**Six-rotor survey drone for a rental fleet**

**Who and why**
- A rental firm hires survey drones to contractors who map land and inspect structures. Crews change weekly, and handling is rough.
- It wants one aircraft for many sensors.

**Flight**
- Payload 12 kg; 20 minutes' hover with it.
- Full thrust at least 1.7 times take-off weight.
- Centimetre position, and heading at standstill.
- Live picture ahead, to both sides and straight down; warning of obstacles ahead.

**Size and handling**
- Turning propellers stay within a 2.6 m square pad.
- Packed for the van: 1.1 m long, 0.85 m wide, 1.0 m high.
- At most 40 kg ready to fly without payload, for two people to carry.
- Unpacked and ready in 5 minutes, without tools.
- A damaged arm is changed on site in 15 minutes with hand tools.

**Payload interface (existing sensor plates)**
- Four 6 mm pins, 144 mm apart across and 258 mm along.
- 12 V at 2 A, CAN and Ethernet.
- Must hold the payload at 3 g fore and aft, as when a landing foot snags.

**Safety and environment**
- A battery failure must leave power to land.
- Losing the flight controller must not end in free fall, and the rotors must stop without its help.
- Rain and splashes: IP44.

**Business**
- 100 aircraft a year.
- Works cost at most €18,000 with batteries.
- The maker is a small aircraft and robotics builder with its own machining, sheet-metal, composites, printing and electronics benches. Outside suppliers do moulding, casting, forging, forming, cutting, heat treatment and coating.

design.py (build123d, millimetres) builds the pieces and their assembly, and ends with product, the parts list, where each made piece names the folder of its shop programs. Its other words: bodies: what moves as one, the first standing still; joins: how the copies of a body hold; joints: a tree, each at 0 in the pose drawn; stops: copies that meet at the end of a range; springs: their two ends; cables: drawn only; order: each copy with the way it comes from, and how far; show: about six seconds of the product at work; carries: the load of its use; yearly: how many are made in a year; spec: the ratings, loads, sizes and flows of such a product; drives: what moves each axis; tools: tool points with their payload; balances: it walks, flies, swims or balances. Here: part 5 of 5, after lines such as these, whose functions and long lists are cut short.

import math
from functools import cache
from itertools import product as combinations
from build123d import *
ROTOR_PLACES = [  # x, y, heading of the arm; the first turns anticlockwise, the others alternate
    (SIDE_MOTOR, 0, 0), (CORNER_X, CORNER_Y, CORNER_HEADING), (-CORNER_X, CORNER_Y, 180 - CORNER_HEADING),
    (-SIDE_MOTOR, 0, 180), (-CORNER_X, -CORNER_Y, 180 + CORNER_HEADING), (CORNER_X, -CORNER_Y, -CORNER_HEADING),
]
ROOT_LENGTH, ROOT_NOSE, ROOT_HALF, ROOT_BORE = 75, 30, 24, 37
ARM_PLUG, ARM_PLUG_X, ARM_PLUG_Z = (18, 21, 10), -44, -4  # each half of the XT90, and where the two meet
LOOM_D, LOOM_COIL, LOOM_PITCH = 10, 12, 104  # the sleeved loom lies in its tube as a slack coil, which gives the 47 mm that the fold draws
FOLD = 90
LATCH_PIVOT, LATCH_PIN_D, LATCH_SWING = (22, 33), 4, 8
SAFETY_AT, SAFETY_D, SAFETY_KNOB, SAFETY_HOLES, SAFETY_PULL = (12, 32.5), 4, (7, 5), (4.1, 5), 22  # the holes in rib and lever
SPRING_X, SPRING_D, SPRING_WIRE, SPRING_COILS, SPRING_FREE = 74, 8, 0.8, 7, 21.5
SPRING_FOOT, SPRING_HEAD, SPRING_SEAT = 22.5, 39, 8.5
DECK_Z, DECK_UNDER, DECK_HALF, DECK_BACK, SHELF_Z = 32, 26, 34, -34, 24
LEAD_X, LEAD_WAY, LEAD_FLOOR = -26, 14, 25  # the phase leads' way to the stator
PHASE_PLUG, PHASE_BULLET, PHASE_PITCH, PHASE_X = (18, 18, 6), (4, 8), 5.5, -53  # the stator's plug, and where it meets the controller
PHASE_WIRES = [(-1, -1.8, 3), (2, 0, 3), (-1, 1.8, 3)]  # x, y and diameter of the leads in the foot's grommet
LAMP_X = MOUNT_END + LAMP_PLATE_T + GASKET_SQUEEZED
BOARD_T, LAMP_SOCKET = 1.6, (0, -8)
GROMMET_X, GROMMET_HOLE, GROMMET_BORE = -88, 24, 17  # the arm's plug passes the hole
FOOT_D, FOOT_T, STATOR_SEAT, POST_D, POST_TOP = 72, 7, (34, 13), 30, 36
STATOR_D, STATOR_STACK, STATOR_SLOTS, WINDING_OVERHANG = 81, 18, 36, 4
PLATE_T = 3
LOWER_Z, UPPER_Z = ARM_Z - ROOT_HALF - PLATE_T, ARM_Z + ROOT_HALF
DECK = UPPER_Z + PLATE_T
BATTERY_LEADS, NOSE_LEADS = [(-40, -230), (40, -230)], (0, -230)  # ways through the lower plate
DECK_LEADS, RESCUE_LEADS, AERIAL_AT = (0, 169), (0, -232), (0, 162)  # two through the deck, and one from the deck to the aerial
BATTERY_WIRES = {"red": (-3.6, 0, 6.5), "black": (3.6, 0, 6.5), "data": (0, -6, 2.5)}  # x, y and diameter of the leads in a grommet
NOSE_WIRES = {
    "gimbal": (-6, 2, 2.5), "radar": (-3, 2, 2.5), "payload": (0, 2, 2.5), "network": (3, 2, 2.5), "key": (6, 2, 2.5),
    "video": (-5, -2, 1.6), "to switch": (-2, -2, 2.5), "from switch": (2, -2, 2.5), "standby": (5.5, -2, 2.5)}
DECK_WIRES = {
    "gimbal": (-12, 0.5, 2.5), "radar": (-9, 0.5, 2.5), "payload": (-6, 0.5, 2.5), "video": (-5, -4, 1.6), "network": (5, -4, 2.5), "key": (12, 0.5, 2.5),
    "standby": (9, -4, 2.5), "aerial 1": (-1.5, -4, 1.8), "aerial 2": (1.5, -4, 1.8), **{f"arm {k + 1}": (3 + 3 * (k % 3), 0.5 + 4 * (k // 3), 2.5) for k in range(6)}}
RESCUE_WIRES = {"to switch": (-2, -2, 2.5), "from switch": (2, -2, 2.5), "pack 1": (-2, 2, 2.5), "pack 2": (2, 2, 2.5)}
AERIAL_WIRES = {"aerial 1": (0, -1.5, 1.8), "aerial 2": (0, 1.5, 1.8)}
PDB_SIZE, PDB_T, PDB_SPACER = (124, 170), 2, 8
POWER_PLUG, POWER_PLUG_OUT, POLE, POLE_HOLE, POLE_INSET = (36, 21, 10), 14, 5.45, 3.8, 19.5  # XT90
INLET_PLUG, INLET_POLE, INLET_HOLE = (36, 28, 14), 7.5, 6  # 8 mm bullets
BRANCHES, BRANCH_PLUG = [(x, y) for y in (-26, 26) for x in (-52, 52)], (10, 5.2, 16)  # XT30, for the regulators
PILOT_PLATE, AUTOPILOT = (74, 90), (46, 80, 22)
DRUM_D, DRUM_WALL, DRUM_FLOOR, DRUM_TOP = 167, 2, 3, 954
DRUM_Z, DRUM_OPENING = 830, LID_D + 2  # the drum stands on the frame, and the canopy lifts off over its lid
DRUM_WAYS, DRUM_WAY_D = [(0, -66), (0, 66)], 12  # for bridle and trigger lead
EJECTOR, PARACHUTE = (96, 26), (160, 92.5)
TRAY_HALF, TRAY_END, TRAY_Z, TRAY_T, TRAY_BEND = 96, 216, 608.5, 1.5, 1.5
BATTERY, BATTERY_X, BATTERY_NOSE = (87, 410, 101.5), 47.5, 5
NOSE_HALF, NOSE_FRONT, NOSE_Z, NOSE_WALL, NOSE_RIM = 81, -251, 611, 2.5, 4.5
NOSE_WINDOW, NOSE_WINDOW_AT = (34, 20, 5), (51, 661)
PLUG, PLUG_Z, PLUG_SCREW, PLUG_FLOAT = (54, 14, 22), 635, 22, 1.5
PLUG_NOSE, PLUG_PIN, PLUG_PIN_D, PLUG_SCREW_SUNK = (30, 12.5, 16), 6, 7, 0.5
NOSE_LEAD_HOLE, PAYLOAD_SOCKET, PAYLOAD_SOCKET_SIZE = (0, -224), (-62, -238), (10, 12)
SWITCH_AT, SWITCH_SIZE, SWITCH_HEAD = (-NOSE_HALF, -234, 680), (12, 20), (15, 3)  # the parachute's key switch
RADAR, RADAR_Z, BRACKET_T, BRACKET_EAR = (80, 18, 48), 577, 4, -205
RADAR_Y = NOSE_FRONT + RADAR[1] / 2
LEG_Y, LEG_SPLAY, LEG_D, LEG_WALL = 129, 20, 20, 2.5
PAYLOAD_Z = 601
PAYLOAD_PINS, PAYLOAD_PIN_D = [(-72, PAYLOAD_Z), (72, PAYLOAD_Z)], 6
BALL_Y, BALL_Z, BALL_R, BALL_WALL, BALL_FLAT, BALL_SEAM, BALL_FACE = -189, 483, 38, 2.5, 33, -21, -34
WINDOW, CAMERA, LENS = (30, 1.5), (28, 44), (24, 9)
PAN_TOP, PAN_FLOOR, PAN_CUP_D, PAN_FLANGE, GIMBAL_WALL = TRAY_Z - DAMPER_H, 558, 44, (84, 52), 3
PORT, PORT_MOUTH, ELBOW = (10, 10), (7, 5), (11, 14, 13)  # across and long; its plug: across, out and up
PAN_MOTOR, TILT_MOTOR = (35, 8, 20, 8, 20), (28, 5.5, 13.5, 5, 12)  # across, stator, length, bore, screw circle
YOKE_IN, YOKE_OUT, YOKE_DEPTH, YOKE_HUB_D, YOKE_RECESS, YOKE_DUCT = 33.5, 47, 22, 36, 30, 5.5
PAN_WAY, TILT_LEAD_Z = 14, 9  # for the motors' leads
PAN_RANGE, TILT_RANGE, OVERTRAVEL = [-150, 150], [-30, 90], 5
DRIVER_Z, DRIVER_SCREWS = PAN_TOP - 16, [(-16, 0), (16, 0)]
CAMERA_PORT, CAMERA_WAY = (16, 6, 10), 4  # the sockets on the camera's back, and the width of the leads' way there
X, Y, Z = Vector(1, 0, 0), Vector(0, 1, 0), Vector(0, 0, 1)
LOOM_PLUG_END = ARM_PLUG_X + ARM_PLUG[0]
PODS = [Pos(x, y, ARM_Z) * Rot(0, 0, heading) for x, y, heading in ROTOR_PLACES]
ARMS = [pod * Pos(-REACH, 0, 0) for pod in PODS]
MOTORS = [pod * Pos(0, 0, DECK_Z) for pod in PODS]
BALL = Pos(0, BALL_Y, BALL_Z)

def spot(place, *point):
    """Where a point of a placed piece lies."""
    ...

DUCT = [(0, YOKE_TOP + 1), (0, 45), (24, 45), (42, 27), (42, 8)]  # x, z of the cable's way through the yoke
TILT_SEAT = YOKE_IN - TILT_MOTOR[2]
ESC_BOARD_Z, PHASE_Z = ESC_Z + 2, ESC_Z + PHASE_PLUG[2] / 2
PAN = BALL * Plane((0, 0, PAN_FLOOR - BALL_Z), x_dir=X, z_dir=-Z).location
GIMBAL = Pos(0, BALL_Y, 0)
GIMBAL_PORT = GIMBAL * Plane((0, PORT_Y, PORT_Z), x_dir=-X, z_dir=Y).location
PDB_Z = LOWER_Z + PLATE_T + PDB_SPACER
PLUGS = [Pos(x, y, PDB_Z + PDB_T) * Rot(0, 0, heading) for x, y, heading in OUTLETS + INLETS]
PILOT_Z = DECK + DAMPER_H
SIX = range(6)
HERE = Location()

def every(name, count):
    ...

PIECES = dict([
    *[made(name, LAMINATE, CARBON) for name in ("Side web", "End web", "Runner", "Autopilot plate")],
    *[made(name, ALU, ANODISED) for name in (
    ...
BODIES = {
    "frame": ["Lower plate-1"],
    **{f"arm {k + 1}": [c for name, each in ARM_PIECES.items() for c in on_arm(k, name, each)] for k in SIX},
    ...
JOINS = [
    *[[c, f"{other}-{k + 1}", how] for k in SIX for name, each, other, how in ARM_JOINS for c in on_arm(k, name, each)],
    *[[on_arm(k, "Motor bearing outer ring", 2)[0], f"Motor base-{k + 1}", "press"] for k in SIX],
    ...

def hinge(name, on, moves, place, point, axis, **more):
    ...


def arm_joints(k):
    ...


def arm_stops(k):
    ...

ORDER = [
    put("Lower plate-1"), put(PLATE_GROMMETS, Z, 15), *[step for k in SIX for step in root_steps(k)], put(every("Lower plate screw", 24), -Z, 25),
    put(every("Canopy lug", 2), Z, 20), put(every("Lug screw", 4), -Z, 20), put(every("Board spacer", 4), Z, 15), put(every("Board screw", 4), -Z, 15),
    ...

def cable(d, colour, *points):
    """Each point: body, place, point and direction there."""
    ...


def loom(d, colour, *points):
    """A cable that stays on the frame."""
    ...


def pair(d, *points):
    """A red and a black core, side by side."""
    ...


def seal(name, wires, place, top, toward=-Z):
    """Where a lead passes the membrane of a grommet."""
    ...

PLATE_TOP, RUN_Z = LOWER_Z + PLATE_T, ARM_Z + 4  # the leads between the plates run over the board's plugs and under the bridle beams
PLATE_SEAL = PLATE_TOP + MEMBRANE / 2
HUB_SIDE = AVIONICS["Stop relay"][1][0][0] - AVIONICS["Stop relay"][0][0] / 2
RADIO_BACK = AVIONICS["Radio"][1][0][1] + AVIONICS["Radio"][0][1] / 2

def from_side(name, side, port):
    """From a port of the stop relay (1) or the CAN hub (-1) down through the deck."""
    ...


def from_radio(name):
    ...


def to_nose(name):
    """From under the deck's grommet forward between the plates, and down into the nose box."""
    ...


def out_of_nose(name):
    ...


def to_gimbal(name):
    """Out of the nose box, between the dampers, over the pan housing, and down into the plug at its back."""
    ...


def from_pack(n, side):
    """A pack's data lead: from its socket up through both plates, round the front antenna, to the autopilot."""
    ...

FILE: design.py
def arm_cables(k):
    arm, pod, plug, body, name = ARMS[k], PODS[k], PLUGS[k], f"arm {k + 1}", f"arm {k + 1}"
    side, end = math.copysign(1, ROTOR_PLACES[k][0]), ROTOR_PLACES[k][1]

    def into_root(y):
        return [("frame", arm, (x, y, ARM_PLUG_Z), X) for x in (4 - ROOT_LENGTH, ARM_PLUG_X - ARM_PLUG[0])]

    forward = ((DECK_WIRES[name][0], DECK_LEADS[1] - 24, RUN_Z), -Y)
    under_deck = ([((side * 35, 198, RUN_Z), (side, 1, 0))] if end > 0 else
                  [forward, ((side * 30, 60, RUN_Z), -Y), ((side * 34, -150, RUN_Z), -Y)] if end < 0 else
                  [forward, ((side * 68, 70, RUN_Z), -Y), ((side * 70, 24, RUN_Z), -Y)])
    coil = [(body, arm, (90 + LOOM_PITCH * n / 4, LOOM_COIL * s, -LOOM_COIL * c), (LOOM_PITCH / math.tau, LOOM_COIL * c, LOOM_COIL * s))
            for n in range(13) for s, c in [(math.sin(n * math.pi / 2), math.cos(n * math.pi / 2))]]
    lamp_x = GROMMET_X + LOOM_D / 2 + 1.5
    return [
        *[cable(4.5, colour, ("frame", plug, (POWER_PLUG_OUT, pole * POLE, POWER_PLUG[2] / 2), X), *into_root(pole * POLE)) for pole, colour in ((-1, "red"), (1, "black"))],
        cable(2.5, "grey", *[("frame", HERE, *point) for point in from_side(name, 1, k + 1) + under_deck], *into_root(0)),
        cable(LOOM_D, "black", *[("frame", arm, (x, 0, ARM_PLUG_Z), X) for x in (LOOM_PLUG_END, 0)], (body, arm, (25, 0, ARM_PLUG_Z), X), *coil,
              (body, pod, (GROMMET_X - 30, 0, -LOOM_COIL), X), (body, pod, (GROMMET_X, 0, 30 - LOOM_COIL), Z), (body, pod, (GROMMET_X, 0, ESC_BOARD_Z), Z)),
        *[cable(d, "black", (body, pod, (PHASE_X + PHASE_PLUG[0], 2 * y, PHASE_Z), X),
                *[(body, pod, (LEAD_X + x, y, DECK_Z + z), Z) for z in (2, STATOR_SEAT[1] - WINDING_OVERHANG)]) for x, y, d in PHASE_WIRES],
        *[cable(1.3, colour, (body, pod, (lamp_x, y, ESC_BOARD_Z), -Z), (body, pod, (lamp_x, y, 12), -Z), (body, pod, (lamp_x + 15, y, 0), X),
                (body, pod, (LAMP_X, y, LAMP_SOCKET[1]), X)) for y, colour in ((-1, "red"), (1, "black"))]]


def through_yoke(y, start, *ending):
    """Down the pan motor's bore, where it twists, and along the yoke's duct."""
    _, (_, top), (bend, _), (side, knee), _ = DUCT
    duct = [((0, top + 8), -Z), ((8, top), X), ((bend - 3, top), X), ((bend + 3, top - 3), (1, 0, -1)), ((side - 3, knee + 3), (1, 0, -1)), ((side, knee - 4), -Z), ((side, 17), -Z)]
    return cable(1.6, "black", *[("frame", HERE, *point) for point in start], ("frame", GIMBAL, (0, y, PAN_FLOOR + 4), -Z),
                 *[("yoke", BALL, (x, y, z), toward) for (x, z), toward in duct], *ending)


def to_camera(y):
    """Through the tilt motor's bore, and along the camera's side to the sockets on its back."""
    beside, back, bend = (CAMERA[0] / 2 + TILT_SEAT - BALL_WALL) / 2, (CAMERA[1] + CAMERA_PORT[1]) / 2, 5
    in_ball = [((beside + bend, 0), -X), ((beside, bend), Y), ((beside, back - bend), Y), ((beside - bend, back), -X), ((CAMERA_PORT[0] / 2, back), -X)]
    return [("yoke", BALL, (DUCT[4][0], y, DUCT[4][1]), -Z), ("yoke", BALL, (YOKE_IN, y, 0), -X), *[("ball", BALL, (*p, y), toward) for p, toward in in_ball]]


PILOT_PORT = PILOT_Z + PLATE_T + AUTOPILOT[2] / 2
BRANCH_TOP = PDB_Z + PDB_T + BRANCH_PLUG[2]
EJECTOR_PORT, SWITCH_BACK = DRUM_Z + 16, Vector(SWITCH_AT) + X * SWITCH_SIZE[1]
PORT_BACK = Vector(spot(GIMBAL_PORT, 0, 0, -PORT[1]))
PAYLOAD_BACK = Vector(*PAYLOAD_SOCKET, NOSE_Z + PAYLOAD_SOCKET_SIZE[1])
# Rails. 51.8 V, 58.8 V when full: two packs in parallel, 112 A in hover and 330 A briefly, each by 8 AWG to a 200 A inlet of the power board.
#   Each pack's own switch is the main switch: its poles are dead until it is turned on. It precharges the bus and, until the autopilot arms, conducts
#   as an ideal diode, so unequal packs both come on and neither charges the other. From arming until the rotors stand it conducts both ways,
#   and the packs take what the rotors give back as they brake: up to 120 A each, for under half a second.
#   Every XT90 and XT30 is wired to its marks: minus on the bevelled side, which is the board's pad 1, and the fused plus on pad 2.
#   Six XT90 outlets, each behind an 80 A fuse, feed the 80 A speed controllers (18.5 A in hover, 55 A at full thrust) by 10 AWG: a pair to the
#   arm plug in the root block, and a sleeved loom from the clamp there on. Three 14 AWG leads run from each stator to its phase plug.
#   All that hangs on this rail is rated 100 V, above the 97 V at which the board's surge diode clamps.
#   5 V 5 A, twice: fused branches, through two regulators, to the autopilot, which supplies the RTK receiver, its antennas and the stop relay;
#   the stop relay supplies the arming key and, from either of its own supplies, the second autopilot. The right regulator also feeds the rescue charger.
#   12 V 6 A, twice: fused branches, through one regulator to the radio alone, and through the other to the CAN hub, whose fused ports supply
#   gimbal driver, radar and payload socket.
#   7.4 V: the rescue battery, charged whenever the packs are on, through both poles of the key switch to the ejector and, by a lead of its own,
#   to the stop relay's second supply input. With the key out both leads are dead.
#   12 V 0.1 A: each speed controller's lamp output to its lamp board.
#   A lead that is drawn alone has several cores, and carries both poles or all three phases
# Signals. Each speed controller has a PWM pair of its own from the autopilot, through the stop relay; the rotors have no encoders or brakes.
#   The arming key, the radio's stop output and the ejector's trigger are wired to the stop relay. Any of them opens all six lines without the autopilot,
#   and a controller without pulses for 0.1 s switches its bridge off. The relay runs on either supply; its lines are normally closed, so its own death stops no rotor.
#   In flight, 0.05 s without the autopilot's heartbeat makes it hand the lines to the second autopilot, which the pilot steers by the radio's second control output.
#   In flight, the radio's stop, or 0.2 s without either heartbeat, makes it open the lines and then fire the ejector by the blue lead.
#   The ejector also fires by itself, on tilt or free fall. The autopilot arms only if the relay reports both supplies and the second heartbeat, and the ejector its battery.
#   Each pack reports its switch, current, cell voltages, temperature and charge on its own CAN port of the autopilot, which arms only if both are on
#   and within 1 V. If one drops out in flight, it holds the other under the socket's 180 A, warns the pilot, and lands.
#   CAN joins the autopilot, by the hub's three separate ports, to gimbal driver, radar and payload; no rotor depends on it.
#   The gimbal driver works the pan motor and, through its hollow shaft and the yoke, the tilt motor; both encoders and the camera's supply share those leads.
#   The gimbal's supply, CAN and video pass one plug. Its thin leads are threaded with their contacts crimped on, and get their housings afterwards.
#   Ethernet runs from the camera and from the payload socket to the radio, and two coaxial leads from the radio to the aerial under the bay.
CABLES = [
    *[c for k in SIX for c in arm_cables(k)],
    *[loom(d, colour, ((side * BATTERY_X + pole * PLUG_PIN, -226, PLUG_Z + PLUG[2] / 2), Z), ((x + dx, y, PLATE_SEAL), Z), ((x + dx, y + 25, PLATE_SEAL + 25), Y),
           (spot(plug, POWER_PLUG_OUT, pole * INLET_POLE, INLET_PLUG[2] / 2), Y))
      for side, (x, y), plug in zip((-1, 1), BATTERY_LEADS, PLUGS[6:]) for pole, (colour, (dx, _, d)) in zip((-1, 1), BATTERY_WIRES.items())],
    from_pack(0, -1), from_pack(1, 1),
    # From the board's branches to the regulators, and on to autopilot, radio and hub
    *[core for x, y in BRANCHES for out in [X * math.copysign(1, x)] for core in pair(
        2, ((x, y, BRANCH_TOP), Z, out), ((1.2 * x, y, DECK), Z, out), ((1.4 * x, 2 * y, DECK + 18), Y * y, out), ((math.copysign(78, x), math.copysign(99, y), DECK + 7), Y * y, out))],
    *[core for side in (-1, 1) for core in pair(1.6, ((side * 76, -112, DECK + 14), Z, X), ((side * 48, -84, DECK + 34), (-side, 1, 0), X), ((side * 15, -40, PILOT_PORT), Y, X))],
    *pair(1.6, ((63, 125, DECK + 11), -X, Z), ((35, 125, DECK + 11), -X, Z)),
    *pair(1.6, ((-76, 151, DECK + 7), Y, X), ((-76, 167, DECK + 7), Y, X)),
    # RTK receiver and its antennas
    loom(2.5, "grey", ((7, -99, DECK + 9), Y), ((7, -40, PILOT_PORT), Y)),
    *pair(1.6, ((-7, -99, DECK + 9), Y, X), ((-7, -40, PILOT_PORT), Y, X)),
    loom(2.5, "black", ((0, -188, DECK + 8), Y), ((0, -145, DECK + 8), Y)),
    loom(2.5, "black", ((17, 205, DECK + 8), X), ((41, 175, DECK + 7), -Y), ((41, -105, DECK + 7), -Y), ((31, -122, DECK + 8), -X)),
    # From the autopilot to radio, CAN hub and stop relay, and from the radio to relay and aerial
    loom(2.5, "grey", ((10, 97, DECK + 16), -Y), ((10, 40, PILOT_PORT), -Y)),
    *[loom(d, "grey", ((side * 15, 40, PILOT_PORT), Y), ((side * 49, 95, DECK + 18), Y), ((side * 50, 135, DECK + 17), Y), ((side * 58, 167, DECK + 7), Y)) for side, d in ((-1, 2.5), (1, 4))],
    loom(1.6, "grey", ((26, RADIO_BACK, DECK + 19), Y), ((48, 160, DECK + 24), X), ((62, 176, DECK + 14), -Z)),
    # To the second autopilot, from the stop relay and from the radio
    loom(4, "grey", ((HUB_SIDE, 208, DECK + 8), -X), ((20, 233, DECK + 8), Y)),
    loom(2.5, "grey", ((-28, RADIO_BACK, DECK + 18), Y), ((-30, 178, DECK + 22), Y), ((-20, 233, DECK + 8), Y)),
    *[loom(1.8, "black", *from_radio(name), seal(name, AERIAL_WIRES, AERIAL_AT, PLATE_TOP), ((AERIAL_AT[0], AERIAL_AT[1] + y, TRAY_Z), -Z)) for name, (_, y, _) in AERIAL_WIRES.items()],
    # To the nose: gimbal, radar, payload socket and arming key
    loom(2.5, "grey", *from_side("gimbal", -1, 0), *to_nose("gimbal"), *to_gimbal("gimbal")),
    loom(1.6, "black", *from_radio("video"), *to_nose("video"), *to_gimbal("video")),
    loom(2.5, "grey", *from_side("radar", -1, 1), *to_nose("radar"), out_of_nose("radar"), ((*out_of_nose("radar")[0][:2], RADAR_Z + 16), -Z), ((2, RADAR_Y + RADAR[1] / 2, RADAR_Z + 6), -Y)),
    loom(2.5, "grey", *from_side("payload", -1, 2), *to_nose("payload"), ((-24, -238, 666), (-1, 0, -0.5)), (PAYLOAD_BACK - X * 1.5 + Z * 18, -Z), (PAYLOAD_BACK - X * 1.5, -Z)),
    loom(2.5, "grey", *from_radio("network"), *to_nose("network"), ((-22, -238, 662), (-1, 0, -0.5)), (PAYLOAD_BACK + X * 1.5 + Z * 16, -Z), (PAYLOAD_BACK + X * 1.5, -Z)),
    loom(2.5, "grey", *from_side("key", 1, 0), *to_nose("key"), ((14, -229, 690), (1, 0, -2)), ((38, -226, NOSE_WINDOW_AT[1] + 2), X), ((NOSE_WINDOW_AT[0], -238, NOSE_WINDOW_AT[1]), -Y),
         ((NOSE_WINDOW_AT[0], NOSE_FRONT + NOSE_WINDOW[2], NOSE_WINDOW_AT[1]), -Y)),
    # Parachute: from regulator to charger, battery, key switch, ejector and stop relay; its trigger to autopilot and relay, and the firing lead back
    *pair(1.6, ((76, -151, DECK + 7), -Y, X), ((72, -175, DECK + 6), -Y, X)),
    loom(2.5, "black", ((60, -215, DECK + 6), -Y), ((30, -252, DECK + 6), -X), ((-30, -252, DECK + 6), -X), ((-60, -215, DECK + 6), Y)),
    loom(2.5, "red", ((-50, -215, DECK + 13), -Y), ((-18, -232, DECK + 16), X), seal("to switch", RESCUE_WIRES, RESCUE_LEADS, DECK), seal("to switch", NOSE_WIRES, NOSE_LEADS, PLATE_TOP),
         ((-2, -232, 702), -Z), (SWITCH_BACK + (36, 0, 2), -X), (SWITCH_BACK + Z * 2, -X)),
    loom(2.5, "red", (SWITCH_BACK - Z * 2, X), (SWITCH_BACK + (38, 0, -2), X), ((2, -232, 702), Z), seal("from switch", NOSE_WIRES, NOSE_LEADS, PLATE_TOP, Z),
         seal("from switch", RESCUE_WIRES, RESCUE_LEADS, DECK, Z), ((24, -226, DECK + 20), (1, 1, 0)), ((30, -190, DECK + 24), Y), ((3, -95, DECK + 32), Y),
         ((3, DRUM_WAYS[0][1], DRUM_Z), Z), ((3, -EJECTOR[0] / 2, EJECTOR_PORT), Y)),
    loom(2.5, "red", *from_side("standby", 1, 7), *to_nose("standby"), ((5.5, -231, 698), -Z), (SWITCH_BACK + (42, 3, 0), -X), (SWITCH_BACK + Y * 3, -X)),

    loom(2.5, "blue", ((74, 186, DECK + 14), Z), ((64, 166, DECK + 34), (-1, -2, 0)), ((16, 92, DECK + 41), (-1, -2, 0)), ((1.5, DRUM_WAYS[1][1] + 3, DRUM_Z), Z),
         ((1.5, EJECTOR[0] / 2, EJECTOR_PORT + 4), -Y)),
    loom(2.5, "yellow", ((0, EJECTOR[0] / 2, EJECTOR_PORT), Y), ((*DRUM_WAYS[1], DRUM_Z), -Z), ((*DRUM_WAYS[1], PILOT_PORT + 22), -Z), ((0, 40, PILOT_PORT), -Y)),
    loom(2.5, "yellow", ((3, EJECTOR[0] / 2, EJECTOR_PORT), Y), ((3, DRUM_WAYS[1][1], DRUM_Z), -Z), ((14, 88, DECK + 36), (1, 2, 0)), ((60, 172, DECK + 32), (1, 2, 0)), ((68, 190, DECK + 14), -Z)),
    # The bridle's two legs, drawn as far as the beams that they are looped round
    *[loom(4, "orange", ((-3.6, y, DRUM_Z + DRUM_FLOOR + EJECTOR[1]), -Z), ((-3.6, y, UPPER_Z), -Z)) for _, y in DRUM_WAYS],
    # In the gimbal: from the socket to the driver, then pan motor, tilt motor, the camera's supply, and its video
    loom(2.5, "grey", (PORT_BACK + (-2, 0, 1), -Y), ((-4, BALL_Y + 7, DRIVER_Z), Z)),
    cable(2, "black", ("frame", GIMBAL, (-7, 0, DRIVER_Z), -Z), ("frame", GIMBAL, (-5.5, 0, PAN_FLOOR + 4), -Z), ("frame", GIMBAL, (-5.5, 0, PAN_FLOOR), -Z)),
    through_yoke(-1.6, [((7, BALL_Y - 1.6, DRIVER_Z), -Z)], ("yoke", BALL, (YOKE_IN, 0, TILT_LEAD_Z), -X)),
    through_yoke(1.6, [((7, BALL_Y + 1.6, DRIVER_Z), -Z)], *to_camera(0.8)),
    through_yoke(0, [(PORT_BACK + X * 2, -Y)], *to_camera(-0.8)),
]


def rotors(turns):
    return {f"rotor {k + 1}": 360 * turns for k in SIX}


def all_arms(joint, angle, letter=""):
    return {f"{joint} {k + 1}{letter}": angle for k in SIX}


product = {
    "name": "Six-rotor RTK survey drone",
    "yearly": 100,
    "pieces": PIECES,
    "bodies": BODIES,
    "joins": JOINS,
    "joints": [
        *[joint for k in SIX for joint in arm_joints(k)],
        hinge("pan", "frame", "yoke", PAN, (0, 0, PAN_MOTOR[1]), -Z, range=PAN_RANGE),
        hinge("tilt", "yoke", "ball", BALL, (0, 0, 0), X, range=TILT_RANGE),
    ],
    "stops": [stop for k in SIX for stop in arm_stops(k)],
    "springs": [{"copy": f"Latch spring-{k + 1}", "from": [f"arm {k + 1}", spot(ARMS[k], SPRING_X, 0, SPRING_FOOT)],
                 "to": [f"lever {k + 1}", spot(ARMS[k], SPRING_X, 0, SPRING_HEAD)]} for k in SIX],
    "drives": [
        # 0.095 N m per ampere: 3 N m at 32 A, 6 N m at 63 A. A rotor lifts 76 N at 2900 rpm with 2.8 N m, and 153 N at 4200 rpm with 5.7 N m
        *[{"joint": f"rotor {k + 1}", "by": [f"Stator-{k + 1}", f"Magnet ring-{k + 1}"], "rated": 3, "peak": 6, "speed": 25200, "brake": False} for k in SIX],
        {"joint": "pan", "by": ["Pan stator-1", "Pan rotor-1"], "rated": 0.06, "peak": 0.12, "speed": 90, "brake": False},
        {"joint": "tilt", "by": ["Tilt stator-1", "Tilt rotor-1"], "rated": 0.025, "peak": 0.05, "speed": 90, "brake": False},
    ],
    "tools": [{"on": "Bulkhead-1", "at": [0, -LEG_Y, PAYLOAD_Z], "payload_kg": 6}, {"on": "Bulkhead-2", "at": [0, LEG_Y, PAYLOAD_Z], "payload_kg": 6}],
    "balances": True,
    "carries": [{"on": every("Bulkhead", 2), "newtons": 120}],
    "cables": CABLES,
    "order": ORDER,
    "show": [
        {"move": {**rotors(4), "pan": 90, "tilt": 45}, "seconds": 1.5, "steady": True},
        {"move": {**rotors(8), "pan": -90, "tilt": 90}, "seconds": 1.5, "steady": True},
        {"move": {**rotors(10), "pan": 0, "tilt": 0}, "seconds": 1},
        {"move": {**all_arms("blade fold", FOLD, "a"), **all_arms("blade fold", -FOLD, "b"), **all_arms("safety", SAFETY_PULL)}, "seconds": 1},
        {"move": all_arms("latch", LATCH_SWING), "seconds": 0.3},
        {"move": all_arms("fold", FOLD), "seconds": 1.5},
    ],
    # The canopy sheds rain but is open below, for cooling and to drain: the IP number rests on cased, potted and varnished electronics
    "spec": {"grams": 33000, "size": [None, None, DRUM_TOP], "volts": 51.8, "watts": 5800, "run_hours": 0.33, "ip": 44,
             "loads": [{"on": f"Motor mount-{k + 1}", "newtons": 153, "way": [0, 0, 1], "at": spot(MOTORS[k], 0, 0, 0)} for k in (0, 1)] + [
                 # The payload at 3 g fore and aft, as from a snagged skid, on each of its four pins
                 {"on": "Bulkhead-1", "newtons": 90, "way": [0, -1, 0], "at": [PAYLOAD_PINS[1][0], -LEG_Y, PAYLOAD_Z]}]},
}
